Beauticians, nail technicians, and people who solder or mend small things at a bench need a magnifier lamp that leaves both hands free. They bend over the same work for hours and move the lens dozens of times a day, usually with one hand. It must go where it is pulled and stay there. It must also keep its aim when it is only raised or lowered.

The product is a clamp-mounted LED magnifier lamp for indoor use. It meets dust, skin oils and frequent wiping, but no running water. Many customers own trolleys and wall brackets with the trade's half-inch socket, so the arm must lift out of its clamp and fit those too. A magnifier left in the sun can start a fire, so the lens needs a guard that cannot be mislaid. Fingers must not be pinched, and the wiring must survive years of turning. People overtighten clamps, and the clamp must not break when they do.

| Need | Target or limit |
|---|---|
| Volume | 20,000 a year |
| Works cost, without adapter | at most €35 |
| Magnification | 3 dioptres, the trade's usual strength |
| Clear view through the lens | at least 100 mm across |
| Reach, mount axis to lens centre | at least 1,000 mm |
| Head movement | 50° to each side; 40° of tilt in all; 90° of roll each way |
| Change of aim when raised or lowered | at most 1° |
| Hand force at the head, any movement | at most 15 N; stays where left |
| Table thickness | 15 to 50 mm |
| Clamp overtightened | 5 N m by hand without breaking |
| Mount | 12.7 mm pin, for sockets 12.8 to 13.0 mm wide and 50 mm deep |
| Supply | our 12 V, 1 A adapter, 5.5 × 2.1 mm plug |
| Brightness | at least three levels |
| Mass with clamp, without adapter | at most 3.5 kg |
| Lens guard | attached; stays out of the view during work |

# The design

**What hangs on the arm**

I start with the lens, because everything else carries it. A clear view of 100 mm rules out a 100 mm lens: with a 5 mm ledge all round, only 90 mm is left. The next stock size I can use is 127 mm, which leaves 117 mm. It is glass, because it is wiped all day, and the cost aim says to buy a stock lens rather than have one made. It weighs 265 g. With shells, lights and neck I expect about 0.8 kg at the end of the arm.

At full stretch the head and neck give roughly 8 N m at the mount. With the arm's own weight I estimate 16 N m. A 15 N pull at the lens makes it 33 N m. On the 12.7 mm pin that is 33,000 / 201 mm³ = 164 MPa, a quarter of the 640 MPa at which bolt steel hardened to class 8.8 yields.

**Staying put without being stiff**

About 1.7 kg hangs beyond the elbow, or 17 N. If friction alone held it, the hand would have to lift the weight and overcome at least as much friction again: 33 N, whatever the arm's length. The limit is 15 N, so the weight must be balanced. A counterweight on a 150 mm tail would need 6.3 N m / (9.81 × 0.15 m) = 4.3 kg, more than the whole lamp may weigh. Springs it is.

The aim must hold while the arm moves, so each section is a parallelogram: a main link, a parallel link, and plates at the ends that keep their angle. The sections are 380 and 405 mm between pivots, with 36 mm between the paired pivots. With both level, the lens centre stands about 1,150 mm from the pin.

A tension spring lies along each section's diagonal, hidden between the two channels, where no finger reaches it. Lowering the section stretches it by 60 mm. The lower spring, at 3.75 N/mm, goes from 35 to 260 N. With the section level it acts on a lever of 24 mm and gives 6.2 N m. The upper one is softer, at 1.6 N/mm, and pulls 90 to 185 N.

Behind the upright, the lower spring pulls the same way as the weight. A torsion spring round the lower parallel link's bushes takes over there. It starts 12° ahead of upright, and at the back stop, 37° later, gives 37 × 65 N mm = 2.4 N m.

Friction holds the rest. Disc springs press each pivot's plates on its bushes with 350 N. Four pivots × two faces × 350 N × 0.25 × 4.2 mm gives 2.9 N m a section, against an estimated 1.7 N m left unbalanced.

**Links and joints**

The links are folded channels, 1.5 mm thick. The parallel link is 16 mm wide and runs inside the main link's 17 mm, and the 12.5 mm spring lies in its 13 mm. The main links are aluminium. In steel they would add about 0.5 kg and exceed the mass limit. The parallel links are steel, of a grade that folds to a radius of one thickness.

For the joints I weigh die-cast housings against plain blanked plates under moulded covers. The castings would need three more tools and a painted finish on each. At €35 the plates win. Eight identical pivots serve the whole arm: brass bushes pressed into the links, a shoulder bolt, disc springs and a lock nut. For the sake of the aim the bolts are ground and their holes reamed (H7/g6), which leaves at most 0.024 mm of play in the bushes and as much in the plates. The covers snap on, and pull off when a nut needs resetting.

**A neck that turns three ways and spares its cord**

A ball joint is the obvious neck, but it has no natural stop in roll, and the cord through it would be twisted off. I use three separate axes, each with a stop. An upright bolt between the ears of an aluminium fork gives 62° to each side. A cross bolt between two steel cheeks gives 25° of tilt each way. A hollow steel spindle rolls 117° each way in two glass-filled nylon half-bearings. The cross bolt runs through a groove in the spindle, so the head cannot pull out.

The tilt must not slip when someone pushes the whole arm by the head. A 12 N push at the grips, 270 mm from the cross bolt, is 3.2 N m, and the head's weight adds about 1.5. So tilt friction must exceed 4.7 N m. Six disc springs at 1,200 N should hold 5 to 7. The price is a stiff tilt, which I come back to below.

A TPE bellows covers the mechanism. Its end flange turns behind the lip of a collar as the head rolls.

**Light, and a lid against the sun**

Sixty LEDs sit round the lens in twenty strings of three, each with a resistor, which suits 12 V. The model shows only their board. At 6.4 W the lamp draws 6.4 / 12 = 0.53 A, so the adapter has margin. A small controller gives four levels from three buttons. The two-core cord runs in PVC ducts inside the main links, with slack at each joint.

The guard is a dark polycarbonate lid hinged on the head. It is opaque, because a half-clear one does not dim the sun enough: half the sun through 117 mm is 5 W on a 3 mm spot, a fire risk. It opens to 115°, past upright, and rubber pads brake it. On a fixed hinge pin a hard push would break it off, so it snaps out instead, and a strap of 1 mm nylon cord keeps it on the head. The strap is knotted through the lid and the floor of the hinge's pocket before the lid snaps in. About 40 mm of it lie between the two, enough for the open lid. The ABS shells have 2.2 mm walls and close on the spindle, lens and lights with seven screws from below.

**Holding the table**

The clamp is one aluminium die casting, with its column cored to a closed box. A welded steel clamp would need a separate socket and more work per piece. The top jaw is 14.5 mm thick, to bear overtightening. The throat is 66 mm high and the pad 12, which leaves 54 mm for the table. The M10 screw has 10 mm of thread in the lower jaw. A nylon bush with a 12.9 mm bore lines the socket.

**Making and building it**

At 20,000 a year, moulds, casting dies and blanking tools pay. Fork and yoke are sawn from extrusions, which saves two casting dies. The spindle is turned from hexagon bar. Lens, switches, socket, cord and fasteners are bought.

The order follows the springs. Each section is built with its spring slack and bolted between its plates; only then is the spring's far hook drawn over the bushes. Fork, yoke and knuckle follow, then covers and collar. The half-bearings close on the spindle and are bolted between the cheeks, and the bellows goes over them. The shells close last.

**Check against the brief**

- Works cost: not costed, which must be done before release. The stock lens, plain plates, common pivots and sawn extrusions serve it; the ground bolts and reamed holes add to it.
- Magnification and view: met, 3 dioptres and 117 mm.
- Reach: met, about 1,150 mm.
- Head movement: met, 62° to each side, 50° of tilt in all, 117° of roll each way. The wrist sits 10° nose-down, so the tilt is 15° above level and 35° below.
- Aim: missed, and worst at the top of the travel. There the links are only 12.1 mm apart, and four pivots with up to 0.048 mm of play in bushes and plates give 0.192 / 12.1 = 0.91° for each section, or 1.8° in all. At the bottom it is 0.43° a section, in mid travel 0.31°. Cheaper bolts, with 0.06 mm of play in the bushes alone, would give 0.24 / 12.1 = 1.1° a section at the top, and twice that where they also shift in the plates. The top stops must be moved to keep the links 25.5 mm apart, as at the bottom: 8 × 0.048 / 25.5 = 0.86° in all. That costs each section its top 25° of travel; the lower one then stops upright, where the torsion spring has little left to do. Still to be worked out are the shape of the links' edges at the new stops, whether that spring can go, and whether the 0.14° left covers the scatter in the holes' spacing.
- Hand force: missed for tilt, at an estimated 13 to 31 N with the wrist held. That friction keeps the head from tipping when the arm is moved. A spring at the cross bolt must carry the head's 1.5 N m, and friction must be set by gauge on each lamp to 3.6 N m, or 13 N: below 12 × 0.27 = 3.2 N m the head tips, above 15 × 0.27 = 4.05 N m it is too stiff. Still to be checked are whether friction stays in that band, how evenly the spring lifts, and whether it fits in the 10 mm that the bellows leaves beside each cheek. Until then rolling is at the limit: about 630 N presses on each side of the spindle, and 2 × 630 N × 0.2 × 6 mm = 1.5 N m, or 15 N at the grips, 100 mm out. The arm itself should take 3 to 12 N. Swinging the head takes 2 × 350 N × 0.25 × 4 mm = 0.7 N m, or 3 N at the lens, and turning the stretched arm in its socket 2 × 16,000 / 30 × 0.3 × 6.35 mm = 2 N m, or 2 N. All are to be tested.
- Stays where left: to be tested. Friction exceeds the estimated imbalance.
- Table: met, up to 54 mm, and the pad closes right up to the top jaw.
- Overtightening: to be tested. I estimate that with the arm stretched out even 2 N m would bring the fillet under an 8.5 mm top jaw to its yield of about 160 MPa, and 5 N m would ask 2.5 times as much of it, 400 MPa. A break drops the lamp, so the jaw is 14.5 mm thick: 400 × (8.5 / 14.5)² = 137 MPa, below yield. Pores in so thick a casting would weaken it, which the test must show. The lower jaw, 12 mm thick at its root and 9 mm over its flute, still needs its own sum.
- Mount: met, 12.7 mm, 45 mm long.
- Supply and levels: met, 6.4 W and four levels.
- Mass: met, 3.02 kg.
- Lens guard: attached, and opens to 115°. Pushed past its stop with an estimated 5 N it comes out unharmed, hangs on its strap and snaps in again, so it cannot be mislaid. That force and the hold of its brakes are to be tested.
- Fingers and wiring: to be tested. The tension springs lie inside the links, and every neck joint has a stop.
- Dust, skin oils and wiping: not shown. The ABS and polycarbonate parts must be tested for cracks with skin oils and the trade's cleaners.

Other weak spots remain. If the zinc round the base pin cracks the arm falls, so it must bear, twice over, the stretched arm and a 15 N pull at the lens: 16 + 15 × 1.15 = 33 N m. The pin sits 17 mm deep in it, so the upper 12 mm of the back wall take 33,000 / 11.3 = 2,900 N. Across 17.3 mm, from side to side, that bends the wall with 2,900 × 17.3 / 12 = 4,200 N mm, and pulls on the sides with 26 MPa. A wall of 3.65 mm would see 4,200 / 26.6 + 26 = 184 MPa, and zinc yields at about 200. At 5.65 mm it is 4,200 / 64 + 26 = 92 MPa, or 184 twice over. That estimate leaves only 8%, without the knurl's notches or the zinc's creep under the arm's steady weight. Both must be worked out, and the wall thickened if they demand it, before it is tested. Someone leaning on the arm would overload the clamp as well, so a warning against it is printed on the back of the lower main link. The shell ribs that hold the spindle may come close to the yield of ABS when the head is rolled on edge and forced; that stress must be calculated before release, and the ribs thickened if it is too high. No fuse protects the cord, which relies on the adapter's own protection. The buyer must still confirm that the adapter is short-circuit-proof; if not, the base needs a fuse. The leads are soldered, and resetting the tilt friction means opening the head.

Open points, not yet in the model that follows and all holding up release:
- Top stops, tilt spring and tilt friction

design.py (build123d, millimetres) builds the pieces and their assembly, and ends with product, the parts list, where each made piece names the folder of its shop programs. Its other words: bodies: what moves as one, the first standing still; joins: how the copies of a body hold; joints: a tree, each at 0 in the pose drawn; stops: copies that meet at the end of a range; loops: pins that close a linkage; springs: their two ends; cables: drawn only; order: each copy with the way it comes from, and how far; show: about six seconds of the product at work; stands: false if it is held, hung or bolted down; mounted: what a wall, door or bench holds; bends: pressed aside as the other moves; in_place: wound, tied or threaded where it sits; yearly: how many are made in a year; spec: the ratings, loads, sizes and flows of such a product. Part 1 of 2:

FILE: design.py
"""Clamp-mounted LED magnifier lamp on a spring-balanced arm."""
from functools import cache
from math import asin, atan2, cos, degrees, radians, sin, sqrt, tan

from build123d import *


CLAMP_TURN, KNOB_TURN, PAD_TURN, LOWER_LEAN, UPPER_LEAN, SWING, TILT, ROLL = -58, 15, -42, -23.5, 39.3, -53, -4, 44

# Clamp: origin on the socket's axis, in the top face. Outlines are anticlockwise corners (x, y, radius).
CLAMP_TOP, JAW, THROAT_X, LOWER_JAW, SCREW_X = 140, 14.5, -10.5, -81, -33
JAW_FILLET = 6  # under the top jaw's root, behind its overhang
COLUMN_PLAN = [(-46.5, -13.5, 13), (THROAT_X, -14, 0), (18.5, -14, 4), (18.5, 14, 4), (THROAT_X, 14, 0), (-46.5, 13.5, 13)]
JAW_PLAN = [(-60, -24, 3), (-12, -24, 3), (-7, -14, 6), (18.5, -14, 4), (18.5, 14, 4), (-7, 14, 6), (-12, 24, 3), (-60, 24, 3)]
CLAMP_SIDE = [(-70, -89, 0), (7.5, -94, 15), (19, -31, 0), (19, 0, 0), (-12, 0, 0), (-70, -3.5, 0)]
THROAT = [(-90, LOWER_JAW - 0.7, 0), (THROAT_X + 1, LOWER_JAW + 0.3, 3), (THROAT_X, -JAW, JAW_FILLET), (-90, -JAW + 0.8, 0)]
SOCKET_D, SOCKET_DEEP = 16, 50
PIN_D, PIN_LONG, PIN_COLLAR, PIN_STUB = 12.7, 45, 2, 17  # the half-inch lamp mount
BUSH_BORE, BUSH_FLANGE, BUSH_LONG, BUSH_BARB = 12.9, 1.5, 50, (-47.6, 0.45)
SCREW_D, SCREW_PITCH, SCREW_TIP, TIP_D = 10, 1.5, 106, 8
SCREW_BLANK = SCREW_D - 0.65 * SCREW_PITCH
SCREW_HEAD, SCREW_AF, THREAD, GROOVE, GROOVE_D = (3.5, 12.5), 15, (15, 96.5), (99.2, 102.8), 5
PAD_Z, PAD_D, PAD_HUB, PAD_HIGH, PAD_SCREW_Z = 97.5, 27, 18, 12, 3.5
KNOB_D, KNOB_HIGH, KNOB_HUB, KNOB_TOP = 44, 9.5, 23, 16

# Arm: x along a link from its lower pivot, y toward the open side
LOWER_LONG, UPPER_LONG, OFFSET = 380, 405, 36  # between pivots
BASE_LEAN, WRIST_LEAN = -44.5, 10  # of the short sides of the two parallelograms
LINK_T, MAIN_WIDE, INNER_WIDE, MAIN_WEB, INNER_WEB, MAIN_FRONT, INNER_BACK = 1.5, 20, 16, 11.5, 9, 22, 20
MAIN_END, INNER_END, WEB_SLOT = 7, 12, (3.5, 14)
FOLD_END = 18  # under the elbow's covers the upper parallel link's web ends short, so that the arm folds right up
PLATE_T, PLATE_IN, M5_HOLE, WASHER_D, STACK_HIGH = 2, 11, 5.3, 10, 2.5
PLATE_OUT = PLATE_IN + PLATE_T
PIVOT_D, PIVOT_PLAY, SLEEVE_D, SLEEVE_TIGHT, FACE_D, FACE_T = 5, 0.024, 7, 0.06, 11, 0.7  # a pivot bush's bore (H7/g6 on the bolt, at its loosest), barrel and friction face
PIVOT_LONG, UPRIGHT_LONG, BOLT_HEAD, BOLT_KEY, BOLT_END, END_D, END_PITCH, UNDERCUT = 35, 50, (9.5, 2.8), (3, 2), 7.3, 4, 0.7, (3, 1)  # shoulder bolts with an M4 end
SHUT, OPEN = 19.6, 180 - degrees(asin((MAIN_FRONT + SLEEVE_D / 2) / OFFSET))  # between a link and the short side, where a parallel link's bush meets the main link
SPRING_D, LOWER_WIRE, UPPER_WIRE = 12.5, 2.5, 2.2
BACK_WIRE, BACK_R, BACK_PITCH, BACK_TURNS, BACK_LEGS, BACK_FREE = 2.8, 7.2, 2.9, 3, (24, 15), 12  # the torsion spring, and the lean at which it is free
CORD_D, LEAD_D, CORD_Z, DUCT_X, DUCT_LONG, DUCT_WALL = 3, 1.1, 3, 14, 350, 1  # the sheath, its two cores, and their duct
COVER_HIGH, COVER_WALL, COVER_EDGE, RELIEF, RELIEF_R = 22.2, 1.8, 5, 0.5, 11
PEG_D, PEG_WIDE, PEG_BARB, PEG_SLIT, PEG_TIP = 4.25, 3, 0.28, 1.7, 9
PIN_HOLE, PEG_SLOT = 4.2, 5.2  # the hole for a peg, the swing pin or the tilt's pivot, and the length of a peg's slot

# Base: origin on the pin's axis, under the block
BASE_Z, BASE_PIVOT = CLAMP_TOP + BUSH_FLANGE + PIN_COLLAR, Vector(-10, 51)
BASE_OUTLINE = [(-47, -10, 7), (16, -10, 7), (13.5, 71, 14), (-47, 59, 38)]
BASE_SLOT = [(-60, 14.5, 0), (0, 14.5, 0), (0, 58.5, 0), (30, 58.5, 0), (30, 85, 0), (-60, 85, 0)]
BASE_RELIEFS = [(-8.5, 47), (-30.5, 20.5)]
BASE_PEGS = [(-2, 26), (-21, 19), (4, 44)]
BLOCK = [(-43, 0, 2), (12, 0, 2), (12, 37, 1.5), (8, 37, 1.5), (8, 20.5, 1), (-8.8, 20.5, 2), (-8.8, 13.2, 1), (-43, 13.2, 2)]
BLOCK_SCREWS, JACK_AT, JACK_WALL = [(-36.5, 7), (-13, 7)], (12, 29), 4
LEAD_EYE, EYE_D, EYE_T, LEG_HOLE = (-14, 29), 5, 3, 3.3

# Elbow: origin on the lower main link's pivot
ELBOW_PIVOT, ELBOW_MIDDLE, ELBOW_TURN = Vector(-46, 15), (-24.5, 8), -25.5
ELBOW_OUTLINE = [(-20, -42.5, 14), (20, -42.5, 14), (50, 23, 21), (-50, 23, 21)]  # about ELBOW_MIDDLE, as are the next two
ELBOW_RELIEFS = [(-18.5, 1), (18.5, 1)]
ELBOW_PEGS = [(3, -14), (-12, 13), (12, 13)]
ELBOW_SLOT = [(-90, -60, 0), (40, -60, 0), (40, 12, 0), (0, 12, 0), (-38, 22, 0), (-48, 55, 0), (-90, 55, 0)]

# Wrist: origin on the upright bolt
WRIST_X, EAR_R, EAR_IN, EAR_TOP, WINDOW_X = 50, 22, 17.5, 31.3, 16
WRIST_OUTLINE = [(9, 0, 22), (63, -47, 13), (72, 0, 60), (63, 47, 13)]
WRIST_SLOT = [(37, -50, 0), (90, -50, 0), (90, 50, 0), (37, 50, 0)]
WRIST_RELIEFS = [(53.5, -18), (53.5, 18)]
WRIST_PEGS, FORK_SCREWS, FORK_TOP, SPINE_X, FORK_BACK = [(29, 0), (42, 0)], [(29, 9.5), (29, -9.5)], 20.5, 22.5, 35
WRIST_PLATE = [(23, -14, 3), (40, -26, 6), (60, -26, 8), (60, 26, 8), (40, 26, 6), (23, 14, 3)]
FORK_HALF = [(FORK_BACK, 14, 3), (28, FORK_TOP, 3), (-8, FORK_TOP, 1), (-8, EAR_IN, 1), (SPINE_X, EAR_IN, 3), (SPINE_X, 4, 1.5), (FORK_BACK - EYE_T, 4, 0.6)]
NOSE_R, SWING_STOP, SWING_PIN_R, SWING_PIN_D = 7.5, 62, 10, 4  # the swing's stop pin runs round the ears' noses

# Neck: origin on the upright bolt, the head toward -x
KNUCKLE_R, KNUCKLE_HIGH, KNUCKLE_WALL, KNUCKLE_X, CORD_SLOT = 21.3, 17.1, 2, -25.6, (31, 9.5)
BAND, BAND_SUNK = (8, 11), 0.9  # the sunk band round the knuckle: half the height of its floor and of its rim
COLLAR_X, COLLAR_D, COLLAR_LONG = -23, 60, 14
CUP_R, CUP_DEEP, LIP_R, LIP_T, CUFF_R, FLANGE_R, FLANGE_T = 28, 5, 22.8, 1.8, 21.5, 26.3, 2.4  # the groove in which the bellows' end turns
GATE_FLAT = 0.8  # deep, on the cup
WASHER_HOLE, M4_HOLE, HALF_GAP, CHEEK_IN, YOKE_TOP, YOKE_BOLTS = WASHER_D + 0.3, 4.3, 0.4, 7.25, 14.5, [(-16, 8.5), (-16, -8.5)]
CHEEK_OUT, NECK_STACK, NECK_RELIEF_R = CHEEK_IN + PLATE_T, 3.8, 9
YOKE_HALF = [(6, YOKE_TOP, 1), (-6, YOKE_TOP, 1), (-8, 13, 1), (-20.5, 13, 4.4), (-20.5, 4, 4.4), (-6, 4, 2)]
TILT_X, TILT_Z, TILT_STOP = -55, 6.2, 25  # the cross bolt
STOP_R, STOP_D, STOP_ANGLE = 11, 6, 15  # the tilt's stop peg, ahead of the cross bolt and below it
HALF_BEARING = [(-14.5, -8, 1), (13, -8, 1), (13, 14, 1), (-22, 14, 1), (-22, 6.5, 1), (-14.5, 6.5, 0.5)]
SPINDLE_D, SPINDLE_BORE, SPINDLE_AF, SPINDLE_GROOVE, SPINDLE_ENDS, HEX_END, LUG_X = 12, 4, 14, (8, 4.4), (-57, 13), -32, -18

# Head: origin on the lens axis, level with the spindle, the tail toward +x
NECK_X, WALL, SEAM_Z, TAIL_END = 213, 2.2, 13, 185.5
SEAM = [(-150, SEAM_Z), (104, SEAM_Z), (150, 0), (250, 0)]
UPPER_RING = [(45, -12, 0), (106.4, -12, 0), (105, 28, 3), (93.5, 36, 6), (77.6, 36, 0), (45, 11, 0)]
LOWER_RING = [(45, 2, 0), (93, 2, 6), (105.45, 11, 2.5), (105.9, 28, 0), (45, 28, 0)]
# Rows of the tail: x, half width and height of the seam, top of the wall, half width and height of the top, its crown
UPPER_TAIL = [(80, 47, 13, 26.5, 36, 33.5, 0.3), (100, 46, 13, 28.5, 34.5, 36.8, 0.4), (120, 45.5, 8.5, 28.5, 34, 39.7, 0.6), (138, 46, 3.4, 27, 33, 42.3, 0.9),
              (156, 47.5, 0, 23, 39, 33, 5), (174, 49.5, 0, 17.5, 44, 24, 10.5), (190, 51, 0, 12, 46, 18, 13)]
LOWER_TAIL = [(80, 47, 13, 11, 36, 5, -0.3), (100, 46, 13, 10.5, 36, 1, -0.4), (120, 45.5, 8.5, 6, 35, -4.5, -0.6), (138, 46, 3.4, 1, 34, -14, -1),
              (156, 47.5, 0, -3, 33, -27, -1), (174, 49.5, 0, -7, 20, -25.5, -0.7), (190, 51, 0, -6, 17, -25, -0.5)]
TAIL_PLAN = [(60, -70, 0), (166, -70, 0), (TAIL_END, -28, 6), (TAIL_END, 28, 6), (166, 70, 0), (60, 70, 0)]
LOBE_ANGLES, LOBE_R, LOBE_TOP = (-120, 120), 123.3, 28.7
LOBE = [(88, -45.5, 0), (130, -29.5, 0), (130, 29.5, 0), (88, 45.5, 0)]
GRIP_R, GRIP_SUNK, BARB, GRIP_PEG_D, GRIP_PEGS = (106.8, 121), 0.8, 0.5, 3, [(114, -10), (114, 0), (114, 10)]  # pegs by radius and angle
LENS_D, LENS_CURVE, LENS_EDGE, LENS_Z, OPENING_R, LEDGE_Z = 127, 347, 2.5, 16.2, 58.5, 12.7  # 3 dioptres
LID_R, LID_Z, LID_T, LID_DOME, TAB_WIDE, HINGE, HINGE_R, LID_OPEN = 79.2, 34, 2.2, 5, 58.4, (94.5, 32.5), 3.7, 115
TONGUE, SCOOP_X, SCOOP_D, SCOOP_DEEP = 86, -80, 16, 3.5
FINGER_X, FINGER_T, LID_SLIT, TRUNNION, POCKET_X, LID_GAP = 83, 2.2, 1, (2.8, 1.4, 1.6), 79, 0.55  # a trunnion's two radii and its length
DRUM_Y, DRUM_T = 22.8, 3.6
BRAKES = [(HINGE[0] - 0.2, y, 27.7) for y in (-DRUM_Y, DRUM_Y)]
STRAP_D, STRAP_HOLES = 1, [(91, -17), (83.5, 17)]  # the cord that ties the lid to the head, and its holes in the shell and the lid
BUTTON_X, KEY_Y, BUTTON_D, BEZEL_D, BUTTON_SEAT, RAMP, TRAVEL = 126, 22.2, 12, 19.5, 36, 8.5, 0.3
KEY = [(-5.6, -3.2, 1.8), (5.6, -3.2, 1.8), (0, 6.4, 1.8)]
BOARD_T, CONTROL_Z, CONTROL_SIZE, SWITCH_HIGH, BUTTON_PLAY = 1.6, 26.9, (38, 58), 11, 0.4
CONTROL_SCREWS = [(x, y) for x in (-12, 12) for y in (-15, 15)]
SUPPLY_PADS, OUTPUT_PADS, RING_PADS = ([(x, y) for y in (2.5, -2.5)] for x in (16, -16, 94))  # plus, minus
RING_R, LED_R, WINDOW_R = (67, 99.5), 77, (70, 87)
RING_SCREWS = [(95 * cos(radians(a)), 95 * sin(radians(a))) for a in range(36, 360, 72)]
TAIL_SCREWS, SCREW_SEAT, CRADLES, CRADLE_KEY, PILOT = [(168.5, -18), (168.5, 18)], 10.5, (157.5, 179.5), 168.5, 2.2
CRADLE_WIDE, CRADLE_WEB = (23, 30), 2.2  # in the upper and the lower shell
KEY_GROOVE = CRADLE_KEY - NECK_X, 2.4  # its place on the spindle, its width
FOLDS, FOLD_START, FOLD_X, FOLD_PITCH, FOLD_PEAK, FOLD_ROOT, FOLD_WALL = 5, 181.4, 190.2, 9, (25, 15.5), (20.5, 11), 1.2  # half width, corner radius; the corners are plain arcs
UP = (Align.CENTER, Align.CENTER, Align.MIN)


# ---- Shapes that several pieces use

def rounded(corners, inset=0):
    """A face from anticlockwise corners (x, y, radius), its sides moved in by inset."""
    points, turns = [Vector(c[:2]) for c in corners], []
    for before, here, after, (_, _, radius) in zip(points[-1:] + points, points, points[1:] + points, corners):
        a, b = (here - before).normalized(), (after - here).normalized()
        here += Vector(0, 0, inset).cross(a + b) / (1 + a.dot(b))
        radius = radius and max(radius - (inset if a.cross(b).Z > 0 else -inset), 0.4)
        reach = radius * (b - a).length / (b + a).length
        turns.append((here - a * reach, a, here + b * reach))
    edges = []
    for (start, heading, end), (following, _, _) in zip(turns, turns[1:] + turns):
        edges += [Edge.make_tangent_arc(start, heading, end)] if start != end else []
        edges.append(Edge.make_line(end, following))
    return Face(Wire(edges))


def oblong(wide, high, radius=0):
    return rounded([(x * wide / 2, y * high / 2, radius) for x, y in ((-1, -1), (1, -1), (1, 1), (-1, 1))])


def mirrored(half):
    """The corners of an outline that is symmetric about x, from those above the axis."""
    return half + [(x, -y, r) for x, y, r in half[::-1]]


def drafted(sketch, start, end, angle=1):
    """The sketch extruded from z = start to z = end, narrowing by the draft angle."""
    prism = Solid.extrude(Pos(0, 0, start) * sketch.face(), (0, 0, end - start))
    return prism.draft(prism.faces().sort_by(Axis.Z)[1:-1], Plane((0, 0, start), z_dir=(0, 0, end - start)), angle)


def across(sketch, half=200):
    """A side outline (x, z) extruded both ways along y."""
    return Solid.extrude(Plane.XZ.offset(half) * sketch.face(), (0, 2 * half, 0))


def turned(*profile):
    """The profile (r, z) revolved about z."""
    with BuildPart() as part:
        with BuildSketch(Plane.XZ):
            Polygon(*profile, align=None)
        revolve(axis=Axis.Z)
    return part.part


def post(d, start, end, angle=0.5):
    """A round post of diameter d at z = start, which grows by its draft toward z = end."""
    return turned((0, start), (d / 2, start), (d / 2 + abs(end - start) * tan(radians(angle)), end), (0, end))


def tube(bore, outside, long):
    return turned((bore / 2, 0), (outside / 2, 0), (outside / 2, long), (bore / 2, long))


def bend(inner, thick, long):
    """A quarter bend in sheet about z, between +x and +y."""
    return Solid.revolve(Plane.XZ * Pos(inner + thick / 2, long / 2) * oblong(thick, long).face(), 90, Axis.Z)


def upright(angle, long):
    """A step in the arm's plane that leans forward from the vertical by angle."""
    return Vector(-sin(radians(angle)), cos(radians(angle))) * long


# ---- Clamp

def barb_window():
    """Cored from the throat into the socket's foot."""
    return Plane.YZ * drafted(Pos(0, BUSH_BARB[0] - 1.8) * oblong(8, 4.4, 1), THROAT_X - 2, -6.5, 3)


def clamp_casting():
    """The column is cored along its middle, so that its walls make a closed box."""
    with BuildPart() as body:
        add(drafted(rounded(COLUMN_PLAN), -JAW, -98))
        add(drafted(rounded(JAW_PLAN), -JAW, 1, 1.2))
        add(across(rounded(CLAMP_SIDE)), mode=Mode.INTERSECT)
        add([across(rounded(THROAT)), barb_window()], mode=Mode.SUBTRACT)
        with Locations((12, -7.6), (12, 7.6)):  # behind the socket
            add(post(8.4, 0, -43, -1.2), mode=Mode.SUBTRACT)
        with Locations((-9.5, -9.6, 0.5), (-9.5, 9.6, 0.5)):  # thin the heavy place over the fillet, under the base
            Sphere(3, mode=Mode.SUBTRACT)
        add(drafted(Pos(1.2, 0) * oblong(13.4, 19, 3), -96, -SOCKET_DEEP, 1.3), mode=Mode.SUBTRACT)  # under the socket
        add(drafted(Pos(8, 0) * oblong(10, 17, 1), -96, LOWER_JAW - 1.5, 3), mode=Mode.SUBTRACT)  # gives the back wall a blunt end
        flute = rounded(mirrored([(0, 6.3, 0), (-17, 6.3, 5), (-29.5, 11.3, 2), (-25, 4, 2)]))  # shallow, under the jaw, where it is pressed
        add(drafted(flute, -96, LOWER_JAW - 8.7, 5), mode=Mode.SUBTRACT)
    return body.part


def make_clamp_body():
    r = SOCKET_D / 2
    with BuildPart() as body:
        add(clamp_casting())
        add(turned((0, 0), (r, 0), (r, -SOCKET_DEEP), (0, -SOCKET_DEEP - 0.6 * r)), mode=Mode.SUBTRACT)
        with Locations((SCREW_X, 0, LOWER_JAW)):
            Hole(SCREW_D / 2, 20)
    return body.part


def make_socket_bush():
    """Its barb springs out in the column's window."""
    bore, seat, (catch, barb) = BUSH_BORE / 2, SOCKET_D / 2 + 0.02, BUSH_BARB
    with BuildPart() as bush:
        add(turned((bore, -BUSH_LONG), (seat - 0.4, -BUSH_LONG), (seat, catch - 1), (seat, 0), (10, 0), (10, BUSH_FLANGE), (bore, BUSH_FLANGE)))
        with BuildSketch(Plane.XZ.rotated((0, 0, 162))):
            Polygon((bore + 0.5, 0.3 - BUSH_LONG), (seat - 0.4, 0.3 - BUSH_LONG), (seat + barb, catch - 0.4), (seat + barb, catch), (bore + 0.5, catch), align=None)
        revolve(axis=Axis.Z, revolution_arc=36)
    return bush.part


def make_clamp_screw():
    blank, tip = SCREW_BLANK / 2, TIP_D / 2
    with BuildPart() as screw:
        add(turned((0, SCREW_HEAD[1]), (blank, SCREW_HEAD[1]), (blank, THREAD[0]), (SCREW_D / 2, THREAD[0]), (SCREW_D / 2, THREAD[1]), (blank, THREAD[1]),
                   (tip, PAD_Z + 0.5), (tip, GROOVE[0]), (GROOVE_D / 2, GROOVE[0]), (GROOVE_D / 2, GROOVE[1]), (tip, GROOVE[1]),
                   (tip, SCREW_TIP - 0.5), (tip - 0.5, SCREW_TIP), (0, SCREW_TIP)))
        with BuildSketch(Plane.XY.offset(SCREW_HEAD[0])):
            RegularPolygon(SCREW_AF / 2, 6, major_radius=False)
        extrude(amount=SCREW_HEAD[1] - SCREW_HEAD[0])
    return screw.part


def make_knob():
    def star(inset):
        with BuildSketch() as outline:
            Circle(KNOB_D / 2 - inset)
            with PolarLocations(48.3, 6, 30):
                Circle(30 + inset, mode=Mode.SUBTRACT)
            fillet(outline.vertices(), 1.2)
        return outline.sketch

    with BuildPart() as knob:
        add(drafted(star(0), KNOB_HIGH, 0, 2))
        add(turned((0, 2.5), (15.3, 2.5), (16.8, KNOB_HIGH), (0, KNOB_HIGH)), mode=Mode.SUBTRACT)
        add(post(KNOB_HUB - 0.5, KNOB_TOP, 1, 1))
        fillet(knob.edges().sort_by(Axis.Z)[-1], 2)
        with PolarLocations(18.8, 6):  # cores in the lobes
            add(post(2.6, KNOB_HIGH - 2.5, 0, 1), mode=Mode.SUBTRACT)
        add(make_clamp_screw(), mode=Mode.SUBTRACT)
    return knob.part

PAD = [(0, SCREW_TIP - PAD_Z), (TIP_D / 2 + 0.15, SCREW_TIP - PAD_Z), (TIP_D / 2 + 0.15, 0), (PAD_HUB / 2 - 0.5, 0), (PAD_HUB / 2, 0.5), (PAD_HUB / 2, 6.5),
       (PAD_D / 2 - 0.5, 6.5), (PAD_D / 2, 7), (PAD_D / 2, PAD_HIGH - 0.5), (PAD_D / 2 - 0.5, PAD_HIGH), (0, PAD_HIGH)]


def make_pressure_pad():
    with BuildPart() as pad:
        add(turned(*PAD))
        with Locations(Plane.YZ.offset(PAD_HUB / 2) * Pos(0, PAD_SCREW_Z)):
            Hole(1.5, PAD_HUB / 2)  # M3
    return pad.part


# ---- Base

ELBOW_FRAME = Pos(*ELBOW_MIDDLE) * Rot(0, 0, ELBOW_TURN)
BASE_PIVOTS = [BASE_PIVOT, BASE_PIVOT - upright(BASE_LEAN, OFFSET)]
ELBOW_PIVOTS = [Vector(), -upright(BASE_LEAN, OFFSET), ELBOW_PIVOT, ELBOW_PIVOT - upright(WRIST_LEAN, OFFSET)]
WRIST_PIVOTS = [Vector(WRIST_X, OFFSET / 2), Vector(WRIST_X, -OFFSET / 2)]
# The torsion spring's coil bears on the parallel link's bush, with its upper leg flat on the web
BACK_PLAY, BACK_ASIDE = BACK_R - (BACK_WIRE + SLEEVE_D) / 2, BACK_R + BACK_WIRE / 2 + LINK_T - INNER_WEB
BACK_AT = BASE_PIVOTS[1] + upright(LOWER_LEAN - degrees(asin(BACK_ASIDE / BACK_PLAY)), BACK_PLAY)
BACK_ANGLE = 360 * BACK_TURNS + 90 - LOWER_LEAN
BACK_Z = BACK_PITCH * BACK_ANGLE / 720
BACK_TIPS = Vector(BACK_LEGS[0], -BACK_R, -BACK_Z), Vector(-BACK_R, BACK_LEGS[1], BACK_Z).rotate(Axis.Z, LOWER_LEAN)
LEG_AT = Vector(LEAD_EYE[0], BACK_AT.Y - BACK_R + 0.2, -BACK_Z)  # the hole for its lower leg

BASE_PIN = [(0, -PIN_COLLAR - PIN_LONG), (PIN_D / 2 - 1, -PIN_COLLAR - PIN_LONG), (PIN_D / 2, 1.5 - PIN_COLLAR - PIN_LONG), (PIN_D / 2, -PIN_COLLAR),
            (9, -PIN_COLLAR), (9, 0), (PIN_D / 2, 0), (PIN_D / 2, PIN_STUB - 0.5), (PIN_D / 2 - 0.5, PIN_STUB), (0, PIN_STUB)]


def make_base_pin():
    return turned(*BASE_PIN)


def base_casting():
    """Cast round the knurled pin; its lug has an eye for the cord and a hole for the torsion spring's leg."""
    with BuildPart() as block:
        add(drafted(rounded(BLOCK), 0, PLATE_IN, 1))
        add(drafted(Pos(LEAD_EYE[0], LEAD_EYE[1] - 6.5) * oblong(EYE_T, 23, 0.8), 0, 6.1))
        add(drafted(Pos(LEAD_EYE[0], LEAD_EYE[1] - 11) * oblong(EYE_T, 14, 0.8), 0, PLATE_IN - 1))
        with Locations(((BLOCK_SCREWS[0][0] + BLOCK_SCREWS[1][0]) / 2, BLOCK_SCREWS[0][1])):
            add(drafted(oblong(12, 8, 2), PLATE_IN, 1.5, 2), mode=Mode.SUBTRACT)
        with Locations(*BLOCK_SCREWS):
            add(post(3.4, 0, PLATE_IN, 1.5), mode=Mode.SUBTRACT)
        mirror(about=Plane.XY)
        add(Rot(-90, 0, 0) * make_base_pin(), mode=Mode.SUBTRACT)
    return block.part


def make_base_block():
    with BuildPart() as block:
        add(base_casting())
        with Locations(*BLOCK_SCREWS):
            Hole(2.5)  # M5
        with Locations(Plane.YZ.offset(JACK_AT[0]) * Pos(JACK_AT[1], 0)):
            Hole(4.05, JACK_WALL + 1)  # for the M8 x 1 bush of a 5.5 x 2.1 supply socket
        with Locations(Plane.YZ.offset(LEAD_EYE[0]) * Pos(LEAD_EYE[1], 0)):
            Hole(EYE_D / 2, EYE_T)
        with Locations(Pos(LEG_AT) * Plane.YZ.location):
            Hole(LEG_HOLE / 2, EYE_T)
    return block.part


def peg_places(pegs):
    """Each peg of a cover is turned so that its slit points at the first, and its barbs catch the sides of its slot."""
    x0, y0 = pegs[0]
    return [Pos(x, y) * Rot(0, 0, degrees(atan2(y - y0, x - x0))) for x, y in pegs]


def pegged(outline, pegs):
    """A hole for the cover's first peg places it; slots for the others take up the scatter of the moulding."""
    first, *others = peg_places(pegs)
    with BuildSketch() as blank:
        add(outline)
        with Locations(first):
            Circle(PIN_HOLE / 2, mode=Mode.SUBTRACT)
        with Locations(*others):
            SlotOverall(PEG_SLOT, PIN_HOLE, mode=Mode.SUBTRACT)
    return blank.sketch


def plate(outline, *holes):
    """holes: pairs of a diameter and its places."""
    with BuildPart() as part:
        with BuildSketch():
            add(outline)
            for d, places in holes:
                with Locations(*places):
                    Circle(d / 2, mode=Mode.SUBTRACT)
        extrude(amount=PLATE_T)
    return part.part


def make_base_plate():
    outline = [(x, max(y, -2), r) for x, y, r in BASE_OUTLINE]
    return plate(pegged(rounded(outline, 2.8), BASE_PEGS), (PIVOT_D, BASE_PIVOTS), (M5_HOLE, BLOCK_SCREWS))


def make_elbow_plate():
    return plate(ELBOW_FRAME * pegged(rounded(ELBOW_OUTLINE, 2.6), ELBOW_PEGS), (PIVOT_D, ELBOW_PIVOTS))


def make_wrist_plate():
    return plate(pegged(rounded(WRIST_PLATE), WRIST_PEGS), (PIVOT_D, WRIST_PIVOTS), (M4_HOLE, FORK_SCREWS))


def make_fork():
    """Cut from an extrusion; its ears take the upright bolt, and the cord swings in the channel between them."""
    with BuildPart() as fork:
        with BuildSketch():
            add(rounded(mirrored(FORK_HALF)))
            with Locations(*FORK_SCREWS):
                Circle(2, mode=Mode.SUBTRACT)  # M4
        extrude(amount=PLATE_IN, both=True)
        with Locations(Plane.XZ):
            Hole(PIVOT_D / 2)
        with Locations(Plane.YZ):
            Hole(EYE_D / 2)
        with BuildSketch(Plane.XZ) as relief:
            apex = Vector((SWING_PIN_D / 2 + 0.05) / sin(radians(SWING_STOP)), 0)
            Polygon(apex, *[apex + Vector(-40, 0).rotate(Axis.Z, a) for a in (-SWING_STOP, SWING_STOP)], align=None)
            Circle(NOSE_R, mode=Mode.SUBTRACT)
            fillet(relief.vertices().sort_by(Axis.X)[-2:], SWING_PIN_D / 2 + 0.2)
        extrude(amount=FORK_TOP, both=True, mode=Mode.SUBTRACT)
    return fork.part


# ---- Joint covers: z runs outward from the middle of the arm

def pillow(outline, inset):
    with BuildPart() as body:
        add(drafted(rounded(outline, inset), 0, COVER_HIGH - inset, 1.5))
        fillet(body.faces().sort_by(Axis.Z)[-1].edges(), COVER_EDGE - inset)
    return body.part


def link_slot(outline):
    return drafted(rounded(outline), 0, PLATE_IN, 2)


def peg_slit():
    return drafted(oblong(PEG_WIDE + 1.2, PEG_SLIT), PEG_TIP - 0.5, COVER_HIGH - 1, 0.6)


def snap_peg():
    """Split, with a barb behind the plate; its 35 degree ramp lets go at a pull of some 20 N on the cover, so that the pivots' nuts can be set."""
    r, crest = PEG_D / 2, PLATE_IN - PEG_BARB / tan(radians(35))
    with BuildPart() as peg:
        add(turned((0, PEG_TIP), (r - 0.4, PEG_TIP), (r + PEG_BARB, crest - 0.2), (r + PEG_BARB, crest), (r, PLATE_IN),
                   (r, PLATE_OUT), (r + 0.4, PLATE_OUT), (r + 0.5, COVER_HIGH), (0, COVER_HIGH)))
        add(drafted(oblong(PEG_WIDE, 6), COVER_HIGH, PEG_TIP - 0.5), mode=Mode.INTERSECT)
        add(peg_slit(), mode=Mode.SUBTRACT)
    return peg.part


def cover(outside, room, reliefs, pegs, island):
    """A shell with a raised field and two round reliefs, and pegs that snap into the plate."""
    with BuildSketch() as field:
        SlotCenterPoint((Vector(reliefs[0]) + Vector(reliefs[1])) / 2, reliefs[1], 2 * island + 2)
    with BuildPart() as hollow:
        add(room)
        add([place * snap_peg() for place in peg_places(pegs)], mode=Mode.SUBTRACT)
    with BuildPart() as shell:
        add(outside)
        add([drafted(field.sketch, COVER_HIGH - 1, COVER_HIGH + RELIEF, 45), Solid.extrude(Pos(0, 0, COVER_HIGH - 1) * field.face(), (0, 0, -1.5))])
        with Locations(*reliefs):
            add(post(2 * RELIEF_R - 1.5, COVER_HIGH + 2 * RELIEF, COVER_HIGH + RELIEF, 55))
        add(hollow.part, mode=Mode.SUBTRACT)
    return shell.part


def base_foot():
    """The base covers end open, just above the clamp."""
    return Rot(1, 0, 0) * Solid.make_box(200, 50, 100, Plane((-100, -50, -50)))


def jack_notch():
    return Plane.YZ.offset(JACK_AT[0] - 3) * Pos(JACK_AT[1], 0) * post(11, 0, 10, 0)


@cache
def make_base_cover():
    with BuildPart() as part:
        add(cover(pillow(BASE_OUTLINE, 0), pillow(BASE_OUTLINE, COVER_WALL), BASE_RELIEFS, BASE_PEGS, 13))
        add([link_slot(BASE_SLOT), base_foot(), jack_notch()], mode=Mode.SUBTRACT)
        with Locations((-16, 25.5, COVER_HIGH + RELIEF + 3.6)):
            Sphere(4, mode=Mode.SUBTRACT)
    return part.part


def make_far_base_cover():
    return make_base_cover().mirror(Plane.XY)


@cache
def make_elbow_cover():
    with BuildPart() as part:
        add(ELBOW_FRAME * cover(pillow(ELBOW_OUTLINE, 0), pillow(ELBOW_OUTLINE, COVER_WALL), ELBOW_RELIEFS, ELBOW_PEGS, 15))
        add(link_slot(ELBOW_SLOT), mode=Mode.SUBTRACT)
    return part.part


def make_far_elbow_cover():
    return make_elbow_cover().mirror(Plane.XY)


def wrist_form(inset):
    """Half of the hood over the fork, running into the cover of the two pivots."""
    plan = [(-EAR_R, -28.7, 21.8), (24, -16.4, 20), (WRIST_X, -16, 0), (WRIST_X, 16, 0), (24, 16.4, 20), (-EAR_R, 28.7, 21.8)]
    with BuildPart() as hood:
        add(across(rounded(plan, inset), 40))
        split(bisect_by=Plane((0, EAR_TOP - inset, 0), z_dir=(0, 1, 0.07)), keep=Keep.BOTTOM)
        fillet(hood.faces().sort_by(Axis.Y)[-1].edges().sort_by(Axis.X)[:-1], 4.5 - inset)
        split(bisect_by=Plane.XZ, keep=Keep.BOTTOM)
        mirror(about=Plane.XZ)
        split(bisect_by=Plane.XY)
    with BuildPart() as form:
        add(pillow(WRIST_OUTLINE, inset))
        split(bisect_by=Plane((40, 0, COVER_HIGH - inset), z_dir=(-0.23, 0, 1)), keep=Keep.BOTTOM)
        add(hood.part)
    return form.part


def knuckle_window():
    return drafted(rounded([(-60, -EAR_IN - 0.5, 0), (WINDOW_X + 0.2, -EAR_IN - 0.5, 0), (WINDOW_X + 0.2, EAR_IN + 0.5, 0), (-60, EAR_IN + 0.5, 0)]), 30, -1, 1)


def make_wrist_cover():
    with BuildPart() as part:
        add(cover(wrist_form(0), wrist_form(COVER_WALL), WRIST_RELIEFS, WRIST_PEGS, 12))
        add([link_slot(WRIST_SLOT), knuckle_window()], mode=Mode.SUBTRACT)
    return part.part


# ---- Links and springs

NOTCH_LEAN = 29  # of the notches, along the arc on which one link's bush passes through the other's flange


def notch(pivot, side, depth, near, far):
    """Corners of such a notch, too narrow for a fingertip. It ends depth beyond the shut bush; near and far are the flange's heights beside it."""
    shut, out = upright(90 - SHUT, OFFSET), upright(-NOTCH_LEAN, 1)
    feet = [shut - out * (SLEEVE_D / 2 + depth) + upright(90 - NOTCH_LEAN, aside) for aside in (-SLEEVE_D / 2 - 0.2, SLEEVE_D / 2 + 0.7)]
    tops = [foot + out * ((high - foot.Y) / out.Y) for foot, high in zip(feet, (near, far))]
    return [(pivot + side * p.X, side * p.Y, r) for p, r in zip((tops[0], *feet, tops[1]), (3, 3.4, 3.4, 1.5))]


def main_flange(long):
    """The parallel link's far bush stops in the notch; beyond it the flange is cut back under the cover."""
    root = 2 * LINK_T - MAIN_WEB
    return [(-MAIN_END, root, 0), (long + MAIN_END, root, 0), (long + MAIN_END, 7, 6), (long - 19, 9.5, 2.5), (long - 15, 19, 1.5),
            *notch(long, 1, 0, 19, MAIN_FRONT), (-MAIN_END, MAIN_FRONT, 12)]


def inner_flange(long, start=INNER_END):
    """An eye at each end, and a deep skirt that hides the spring. start: where the web begins."""
    root = INNER_WEB - 2 * LINK_T
    return [(start, root, 0), (start, 4.5, 1), (-6.3, 7, 6), (-6.3, -6.5, 6), (6, -7, 4), (15, -INNER_BACK, 3), *notch(0, -1, 0.6, INNER_BACK, INNER_BACK),
            (long - 10, -INNER_BACK, 4), (long + 6.3, -4, 8), (long + 6.3, 7.6, 6), (long - INNER_END, 3, 2.2), (long - INNER_END, root, 0)]


def channel(flange, long, wide, web, start, end):
    """A channel whose web lies at y = web, from x = start to end."""
    flat, side = wide / 2 - 2 * LINK_T, web / abs(web)
    with BuildPart() as part:
        with BuildSketch(Plane.XY.offset(wide / 2)):
            add(rounded(flange))
            with Locations((0, 0), (long, 0)):
                Circle(SLEEVE_D / 2, mode=Mode.SUBTRACT)
        extrude(amount=-LINK_T)
        add(Plane.YZ.offset(start) * Pos(web - side * 2 * LINK_T, flat) * Rot(0, 0, 45 - 45 * side) * bend(LINK_T, LINK_T, end - start))
        mirror(about=Plane.XY)
        with Locations(((start + end) / 2, web - side * LINK_T / 2)):
            Box(end - start, LINK_T, 2 * flat)
    return part.part


def main_link(long):
    return channel(main_flange(long), long, MAIN_WIDE, -MAIN_WEB, -MAIN_END, long + MAIN_END)


def inner_link(long, start=INNER_END):
    return channel(inner_flange(long, start), long, INNER_WIDE, INNER_WEB, start, long - INNER_END)


def make_lower_main_link():
    return main_link(LOWER_LONG)


def make_upper_main_link():
    return main_link(UPPER_LONG)


def make_lower_parallel_link():
    with BuildPart() as link:
        add(inner_link(LOWER_LONG))
        with BuildSketch(Plane.XZ.offset(-INNER_WEB)):
            with Locations((LOWER_LONG - INNER_END, 0)):
                SlotOverall(2 * WEB_SLOT[1], WEB_SLOT[0])
        extrude(amount=LINK_T, mode=Mode.SUBTRACT)
    return link.part


def make_upper_parallel_link():
    return inner_link(UPPER_LONG, FOLD_END)


def bush_profile(bore):
    r, face = (SLEEVE_D + SLEEVE_TIGHT) / 2, PLATE_IN - FACE_T
    return [(bore / 2, 0), (r - 0.3, 0), (r, 0.6), (r, face), (FACE_D / 2, face), (FACE_D / 2, PLATE_IN), (bore / 2, PLATE_IN)]


def make_pivot_bush():
    """Knurled. Two are pressed through a link's flanges until they meet, and reamed in line; they turn on the bolt, and their faces rub on the plates."""
    return turned(*bush_profile(PIVOT_D))


def bolt_profile(long, end, neck):
    """end, neck: the diameters of the threaded end and of the undercut that lets the nut run up to the shoulder."""
    (head, high), r, shoulder, blank = BOLT_HEAD, (PIVOT_D - PIVOT_PLAY) / 2, BOLT_END - long, (END_D - 0.65 * END_PITCH) / 2
    return [(0, -long), (blank - 0.2, -long), (end / 2, 0.4 - long), (end / 2, shoulder - UNDERCUT[1]), (neck / 2, shoulder - UNDERCUT[1]), (neck / 2, shoulder),
            (r, shoulder), (r, 0), (head / 2, 0), (head / 2, high - 1.2), (head / 2 - 1.2, high), (0, high)]


def shoulder_bolt(long):
    """Its plain shank, ground, reaches into the far plate, and its end passes through the lock nut by two threads."""
    with BuildPart() as bolt:
        add(turned(*bolt_profile(long, END_D, UNDERCUT[0])))
        with BuildSketch(Plane.XY.offset(BOLT_HEAD[1])):
            RegularPolygon(BOLT_KEY[0] / 2, 6, major_radius=False)
        extrude(amount=-BOLT_KEY[1], mode=Mode.SUBTRACT)
    return bolt.part


def make_pivot_bolt():
    return shoulder_bolt(PIVOT_LONG)


def make_upright_bolt():
    return shoulder_bolt(UPRIGHT_LONG)


def duct_profile():
    inner, outer, foot = CORD_D / 2 + 0.1, CORD_D / 2 + 0.1 + DUCT_WALL, MAIN_WIDE / 2 - 2 * LINK_T
    hood = lambda r, floor: [(CORD_Z - r, floor, 0.3), (CORD_Z - r, inner + r, r - 0.05), (CORD_Z + r, inner + r, r - 0.05), (CORD_Z + r, floor, 0.3)]
    return rounded([(-foot, 0, 0), *hood(inner, 0), (foot, 0, 0), (foot, DUCT_WALL, 0.5), *hood(outer, DUCT_WALL)[::-1], (-foot, DUCT_WALL, 0.5)])


def make_cord_duct():
    """Taped to the main link's back over the cord, which slides in it, clear of the spring and the skirts."""
    with BuildPart() as duct:
        extrude(duct_profile(), DUCT_LONG / 2, both=True)
    return duct.part


def make_back_spring():
    """A torsion spring that takes the lower section's weight when it leans back. Further forward the web leaves its upper leg, and the bush and the hole in the block keep it."""
    with BuildPart() as spring:
        with BuildLine() as path:
            coil = Helix(BACK_PITCH, 2 * BACK_Z, BACK_R, (0, 0, -BACK_Z), lefthand=True, mode=Mode.PRIVATE).rotate(Axis.Z, -90)
            add(coil)
            Line(BACK_TIPS[0], coil @ 0)
            Line(coil @ 1, BACK_TIPS[1])
        with BuildSketch(Plane(BACK_TIPS[0], z_dir=(-1, 0, 0))):
            Circle(BACK_WIRE / 2)
        sweep(path=path.wire())
    return spring.part


def spring_long(long, lean, side_lean, wire):
    """It spans the section's diagonal: its hooks go round the main link's near bushes and the parallel link's far ones."""
    return (upright(lean, long) - upright(side_lean, OFFSET)).length + SLEEVE_D + wire


LOWER_FITTED, UPPER_FITTED = spring_long(LOWER_LONG, LOWER_LEAN, BASE_LEAN, LOWER_WIRE), spring_long(UPPER_LONG, UPPER_LEAN, WRIST_LEAN, UPPER_WIRE)


def tension_spring(long, wire):
    """Hidden in the links."""
    bore, eye = SPRING_D - 2 * wire, (SPRING_D - wire) / 2
    with BuildPart() as spring:
        add(tube(bore, SPRING_D, long))
        with Locations(Plane.XZ * Pos(0, eye), Plane.XZ * Pos(0, long - eye)):
            Hole(bore / 2)
    return spring.part


def make_lower_spring():
    return tension_spring(LOWER_FITTED, LOWER_WIRE)


def make_upper_spring():
    return tension_spring(UPPER_FITTED, UPPER_WIRE)


# ---- Neck

def knuckle_form(inset):
    r, high, slope = KNUCKLE_R - inset, KNUCKLE_HIGH - inset, tan(radians(0.6))
    rows = [(high, 0), (BAND[1], 0), (BAND[0], BAND_SUNK)]
    plans = [Pos(0, 0, z) * rounded(mirrored([(r - 0.25 - sunk, r - 0.45 - 1.9 * sunk, r - 0.5 - sunk), (KNUCKLE_X, r, 0)])).wire()
             for z, sunk in rows + [(-z, sunk) for z, sunk in rows[::-1]]]
    with BuildPart() as form:
        add(Solid.make_loft(plans, ruled=True))
        add(across(rounded([(KNUCKLE_X, -high, 0), (25, 48 * slope - high, 0), (25, high - 48 * slope, 0), (KNUCKLE_X, high, 0)])), mode=Mode.INTERSECT)
    return form.part


MOUTH = Plane.YZ.offset(KNUCKLE_X) * Rot(180, 0, 0)  # z from the knuckle's mouth toward the head


def make_knuckle():
    """Its cup carries the collar, and lies deep enough in it for the wrist covers to pass."""
    with BuildPart() as knuckle:
        add(knuckle_form(0))
        add(MOUTH * turned((0, 0), (CUP_R - 0.1, 0), (CUP_R - 0.05, CUP_DEEP), (CUP_R - 2.2, CUP_DEEP), (CUP_R - 2.3, KNUCKLE_WALL), (0, KNUCKLE_WALL)))
        flat = drafted(Pos(0, CUP_R - GATE_FLAT + 2) * oblong(20, 4), 0, CUP_DEEP)  # sinks the gate's stub clear of the collar; one behind each of the wrist's ears
        add([MOUTH * Rot(0, 0, turn) * flat for turn in (0, 180)], mode=Mode.SUBTRACT)
        add([knuckle_form(KNUCKLE_WALL), MOUTH * drafted(oblong(2 * (KNUCKLE_R - KNUCKLE_WALL), 2 * (KNUCKLE_HIGH - KNUCKLE_WALL)), 0, 3, -1)], mode=Mode.SUBTRACT)
        with BuildSketch(Plane.YZ.offset(5)):
            SlotOverall(*CORD_SLOT)
        extrude(amount=20, mode=Mode.SUBTRACT)
        Hole(WASHER_HOLE / 2)
        with Locations((-SWING_PIN_R, 0)):
            Hole(PIN_HOLE / 2)
    return knuckle.part

def make_collar():
    """Its lip holds the bellows' flange and lets it turn."""
    r, lip, seat = COLLAR_D / 2, COLLAR_LONG - LIP_T, COLLAR_X - KNUCKLE_X + CUP_DEEP
    with BuildPart() as collar:
        add(turned((CUP_R + 0.1, 0), (r, 0), (r - 0.15, COLLAR_LONG), (LIP_R, COLLAR_LONG), (LIP_R + 0.03, lip), (CUP_R - 0.56, lip), (CUP_R - 0.5, seat), (CUP_R, seat)))
        fillet(collar.faces().sort_by(Axis.Z)[-1].outer_wire().edges(), 0.8)
    return collar.part


def make_yoke():
    """Cut from an extrusion: a column for the upright bolt, and two arms with the cord between them."""
    with BuildPart() as yoke:
        with BuildSketch():
            add(rounded(mirrored(YOKE_HALF)))
            with Locations(*YOKE_BOLTS):
                Circle(M4_HOLE / 2, mode=Mode.SUBTRACT)
        extrude(amount=CHEEK_IN, both=True)
        with Locations(Plane.XZ):
            Hole(PIVOT_D / 2)
            with Locations((-SWING_PIN_R, 0)):
                Hole(SWING_PIN_D / 2)
    return yoke.part


def make_cheek_plate():
    """The stop peg swings in the notch at its front."""
    side, floor = STOP_R * sin(radians(TILT_STOP)) + STOP_D / 2 + 0.05, STOP_D / 2 + 0.05 - STOP_R * cos(radians(TILT_STOP))
    frame = Pos(TILT_X, TILT_Z) * Rot(0, 0, STOP_ANGLE)
    corners = [((frame * Pos(x, y)).position, r) for x, y, r in mirrored([(-13.5, side, 1), (floor, side, 2.8)])]
    notch = [(p.X, p.Y, r) for p, r in corners]
    outline = [(-10.5, -14, 4), (-10.5, 14, 4), (-30, 14, 10), (-45, 16, 10), (-70, 16, 2), *notch, (-64, -10, 3), (-30, -14, 10)]
    return plate(rounded(outline), (M4_HOLE, [(TILT_X, TILT_Z), *YOKE_BOLTS]))

@cache
def make_half_bearing():
    """x along the spindle, z toward the cheek. The halves meet only along a rib beyond the bolt, so that they close on the spindle."""
    with BuildPart() as half:
        add(drafted(rounded(HALF_BEARING), HALF_GAP, CHEEK_IN, 1))
        add(Pos(0, TILT_Z) * post(2 * NECK_RELIEF_R, CHEEK_IN - 0.2, CHEEK_IN, 45), mode=Mode.SUBTRACT)  # the cheek rubs far out from the bolt
        with Locations((-4, 13)):
            Box(30, 1.4, HALF_GAP, align=UP)
        with Locations(Pos(0, TILT_Z) * Rot(0, 0, STOP_ANGLE) * Pos(-STOP_R, 0)):
            add(post(STOP_D, CHEEK_OUT, CHEEK_IN - 0.2, 0))
        for x, y, long, wide in ((-15.2, 10.6, 6, 2.8), (-7.2, 10.1, 6.8, 3.8), (0, 10.8, 4.6, 2.4), (7.2, 10.1, 6.8, 3.8)):
            add(drafted(Pos(x, y) * oblong(long, wide, 0.6), HALF_GAP, 5.3), mode=Mode.SUBTRACT)
        Cylinder(SPINDLE_D / 2, 60, rotation=(0, 90, 0), mode=Mode.SUBTRACT)
        with Locations((0, TILT_Z)):
            Hole(PIN_HOLE / 2)
    return half.part


def make_far_half_bearing():
    return make_half_bearing().mirror(Plane.XY)


def make_spindle():
    """From hexagon bar, along z from the cross bolt; hollow for the cord."""
    (front, back), r = SPINDLE_ENDS, SPINDLE_D / 2
    with BuildPart() as spindle:
        with BuildSketch(Plane.XY.offset(front)):
            RegularPolygon(SPINDLE_AF / 2, 6, major_radius=False)
        extrude(amount=HEX_END - front)
        add(turned((0, HEX_END), (r, HEX_END), (r, back - 0.5), (r - 0.5, back), (0, back)))
        for d, wide, z in ((*SPINDLE_GROOVE, 0), (SPINDLE_D, KEY_GROOVE[1], KEY_GROOVE[0])):
            add(Pos(0, 0, z - wide / 2) * tube(d, 20, wide), mode=Mode.SUBTRACT)
        Hole(SPINDLE_BORE / 2)
        with Locations(Plane.XZ.offset(r) * Pos(0, LUG_X)):
            Hole(1.5, r - 1)  # M3, for the screw that stops the roll
    return spindle.part


FLANGE_X = NECK_X + COLLAR_X - TILT_X - COLLAR_LONG + LIP_T + 1


def bellows_form(inset):
    """Square folds along z, which end in a round cuff."""
    rows = [(FOLD_START, *FOLD_ROOT)]
    for k in range(FOLDS):
        rows += [(FOLD_X + (k - 0.5) * FOLD_PITCH, *FOLD_ROOT), (FOLD_X + k * FOLD_PITCH, *FOLD_PEAK)]
    rows += [(z, CUFF_R, CUFF_R - 0.2) for z in (FOLD_X + (FOLDS - 0.5) * FOLD_PITCH, FLANGE_X + FLANGE_T)]
    return Solid.make_loft([Pos(0, 0, z) * oblong(2 * (half - inset), 2 * (half - inset), r - inset).wire() for z, half, r in rows], ruled=True)


def make_bellows():
    """A lip behind the tail's wall and a flange behind the collar's lip hold its ends."""
    with BuildPart() as bellows:
        add(bellows_form(0))
        with BuildSketch(Plane.XY.offset(FOLD_START)):
            RectangleRounded(2 * FOLD_ROOT[0] + 3.6, 2 * FOLD_ROOT[0] + 3.6, FOLD_ROOT[1] + 1.8)
        extrude(amount=1.5)
        with Locations((0, 0, FLANGE_X)):
            Cylinder(FLANGE_R, FLANGE_T, align=UP)
        add(bellows_form(FOLD_WALL), mode=Mode.SUBTRACT)
    return bellows.part


# ---- Head

def beside_seam(side):
    """All that lies above (side 1) or below (-1) the seam of the shells."""
    return across(rounded([(x, z, 0) for x, z in [*SEAM, (SEAM[-1][0], 90 * side), (SEAM[0][0], 90 * side)][::side]]))


def tail(rows, side, inset):
    """The tail above (side 1) or below (-1) the seam; it runs straight from row to row."""
    sections = []
    for x, wide, seam, wall, top_wide, top, crown in rows:
        half = [(wide + 0.5, seam - 20 * side, 0), (wide - 0.025 * abs(wall - seam), wall, 3), (top_wide, top, 3.5)]
        corners = [*half, (0, top + 1.6 * crown, min(0.22 * top_wide**2 / abs(crown), 900)), *[(-y, z, r) for y, z, r in half[::-1]]]
        sections.append(Plane.YZ.offset(x) * rounded(corners[::side], 1.08 * inset).wire())
    with BuildPart() as body:
        add(Solid.make_loft(sections, ruled=True))
        add(drafted(rounded(TAIL_PLAN, inset - 0.5), -20 * side, 50 * side, 1.43), mode=Mode.INTERSECT)
    return body.part


def scoop(inset):
    """The crescent step in the top of the tail."""
    with BuildPart() as cut:
        add(Pos(275, 0, -1.5 * inset) * post(2 * 97, 15, 50, 45))
        add(Pos(165, 0, 29.8) * Rot(0, 97, 0) * Pos(150, 0) * Cylinder(150 - inset, 400, mode=Mode.PRIVATE), mode=Mode.SUBTRACT)
    return cut.part


def lobe(inset, outside=LOBE_R, inside=0):
    with BuildSketch() as plan:
        add(rounded(LOBE, inset))
        Circle(outside - inset, mode=Mode.INTERSECT)
        if inside:
            Circle(inside + inset, mode=Mode.SUBTRACT)
        fillet(plan.vertices(), max(2.5 - inset / 2, 0.5))
    return plan.sketch


def grip_plan(gap):
    return lobe(2.4 - gap, GRIP_R[1] + 2.4, GRIP_R[0] - 2.4)


def lid_plan(grow):
    with BuildSketch() as plan:
        Circle(LID_R + grow)
        Rectangle(HINGE[0] + HINGE_R + grow, TAB_WIDE + 2 * grow, align=(Align.MIN, Align.CENTER))
        fillet(plan.vertices().filter_by_position(Axis.X, 60, 90), 16 - grow)
        with Locations((22 - TONGUE, 0)):
            Circle(22 + grow)
    return plan.sketch


def hinge_pocket(inset):
    """Its slanted back is the lid's stop."""
    lean = Vector(sin(radians(LID_OPEN)), 0, cos(radians(LID_OPEN)))
    with BuildPart() as pocket:
        add(drafted(Pos(POCKET_X + 15, 0) * oblong(30 + 2 * inset, TAB_WIDE + 0.7 + 2 * (LID_GAP + inset)), 45, HINGE[1] - HINGE_R - 0.15 - inset, 1))
        split(bisect_by=Plane(Vector(HINGE[0], 0, HINGE[1]) + lean * (HINGE_R + 0.15 + inset), z_dir=lean), keep=Keep.BOTTOM)
    return pocket.part


def finger_scoop(inset):
    """The hollow under the lid's tongue."""
    return Pos(SCOOP_X, 0) * post(SCOOP_D + inset, LID_Z - SCOOP_DEEP - inset, 40, 42) - post(2 * (LID_R - inset), 45, 20, 1)


@cache
def upper_form(inset):
    with BuildPart() as form:
        with BuildSketch(Plane.XZ):
            add(rounded(UPPER_RING, inset))
        revolve(axis=Axis.Z)
        add([Rot(0, 0, a) * drafted(lobe(inset), SEAM_Z - 4, LOBE_TOP - 1.2 * inset, 1.5) for a in LOBE_ANGLES])
        add(tail(UPPER_TAIL, 1, inset) - scoop(inset))
        with BuildSketch(Plane.XY.offset(LID_Z - inset)):
            add(lid_plan(LID_GAP + inset))
        extrude(amount=15, mode=Mode.SUBTRACT)
        add([hinge_pocket(inset), finger_scoop(inset)], mode=Mode.SUBTRACT)
    return form.part


@cache
def lower_form(inset):
    with BuildPart() as form:
        with BuildSketch(Plane.XZ):
            add(rounded(LOWER_RING, inset))
        revolve(axis=Axis.Z)
        add(tail(LOWER_TAIL, -1, inset))
    return form.part


def tail_opening():
    half = FOLD_ROOT[0]
    corners = [(half + 0.3, 0, 0), (half, half, FOLD_ROOT[1]), (-half, half, FOLD_ROOT[1]), (-half - 0.3, 0, 0), (-half, -half, FOLD_ROOT[1]), (half, -half, FOLD_ROOT[1])]
    return Solid.extrude(Plane.YZ.offset(TAIL_END - 4) * rounded(corners).face(), (40, 0, 0))


def cradles(side):
    """Two ribs hold the spindle's hexagon, and one between them enters its groove. Webs close them to a box, which is tied to the screws' bosses."""
    wide = CRADLE_WIDE[side < 0]
    with BuildPart() as ribs:
        with GridLocations(0, wide - CRADLE_WEB, 1, 2):
            add(drafted(Pos(CRADLE_KEY, 0) * oblong(CRADLES[1] - CRADLES[0], CRADLE_WEB), 36 * side, 0, 0.55))
        if side > 0:
            add(drafted(Pos(CRADLE_KEY, 0) * oblong(2.6, 2 * TAIL_SCREWS[1][1]), 36, SEAM_Z, 0.55))
        for x in (*CRADLES, CRADLE_KEY):
            add(drafted(Pos(x, 0) * oblong(2.6, wide), 36 * side, 0, 0.55))
            with BuildSketch(Plane.YZ.offset(x)):
                Circle(SPINDLE_D / 2 + 0.2) if x == CRADLE_KEY else RegularPolygon(SPINDLE_AF / 2, 6, major_radius=False)
            extrude(amount=2, both=True, mode=Mode.SUBTRACT)
    return ribs.part


KEY_PLACES = [Pos(BUTTON_X, KEY_Y), Pos(BUTTON_X, -KEY_Y) * Rot(0, 0, 180)]
GRIP_PLACES = [Rot(0, 0, a) * Pos(0, 0, LOBE_TOP - GRIP_SUNK) for a in LOBE_ANGLES]
PEG_PLACES = [Rot(0, 0, a) * Pos(r, 0) for r, a in GRIP_PEGS]
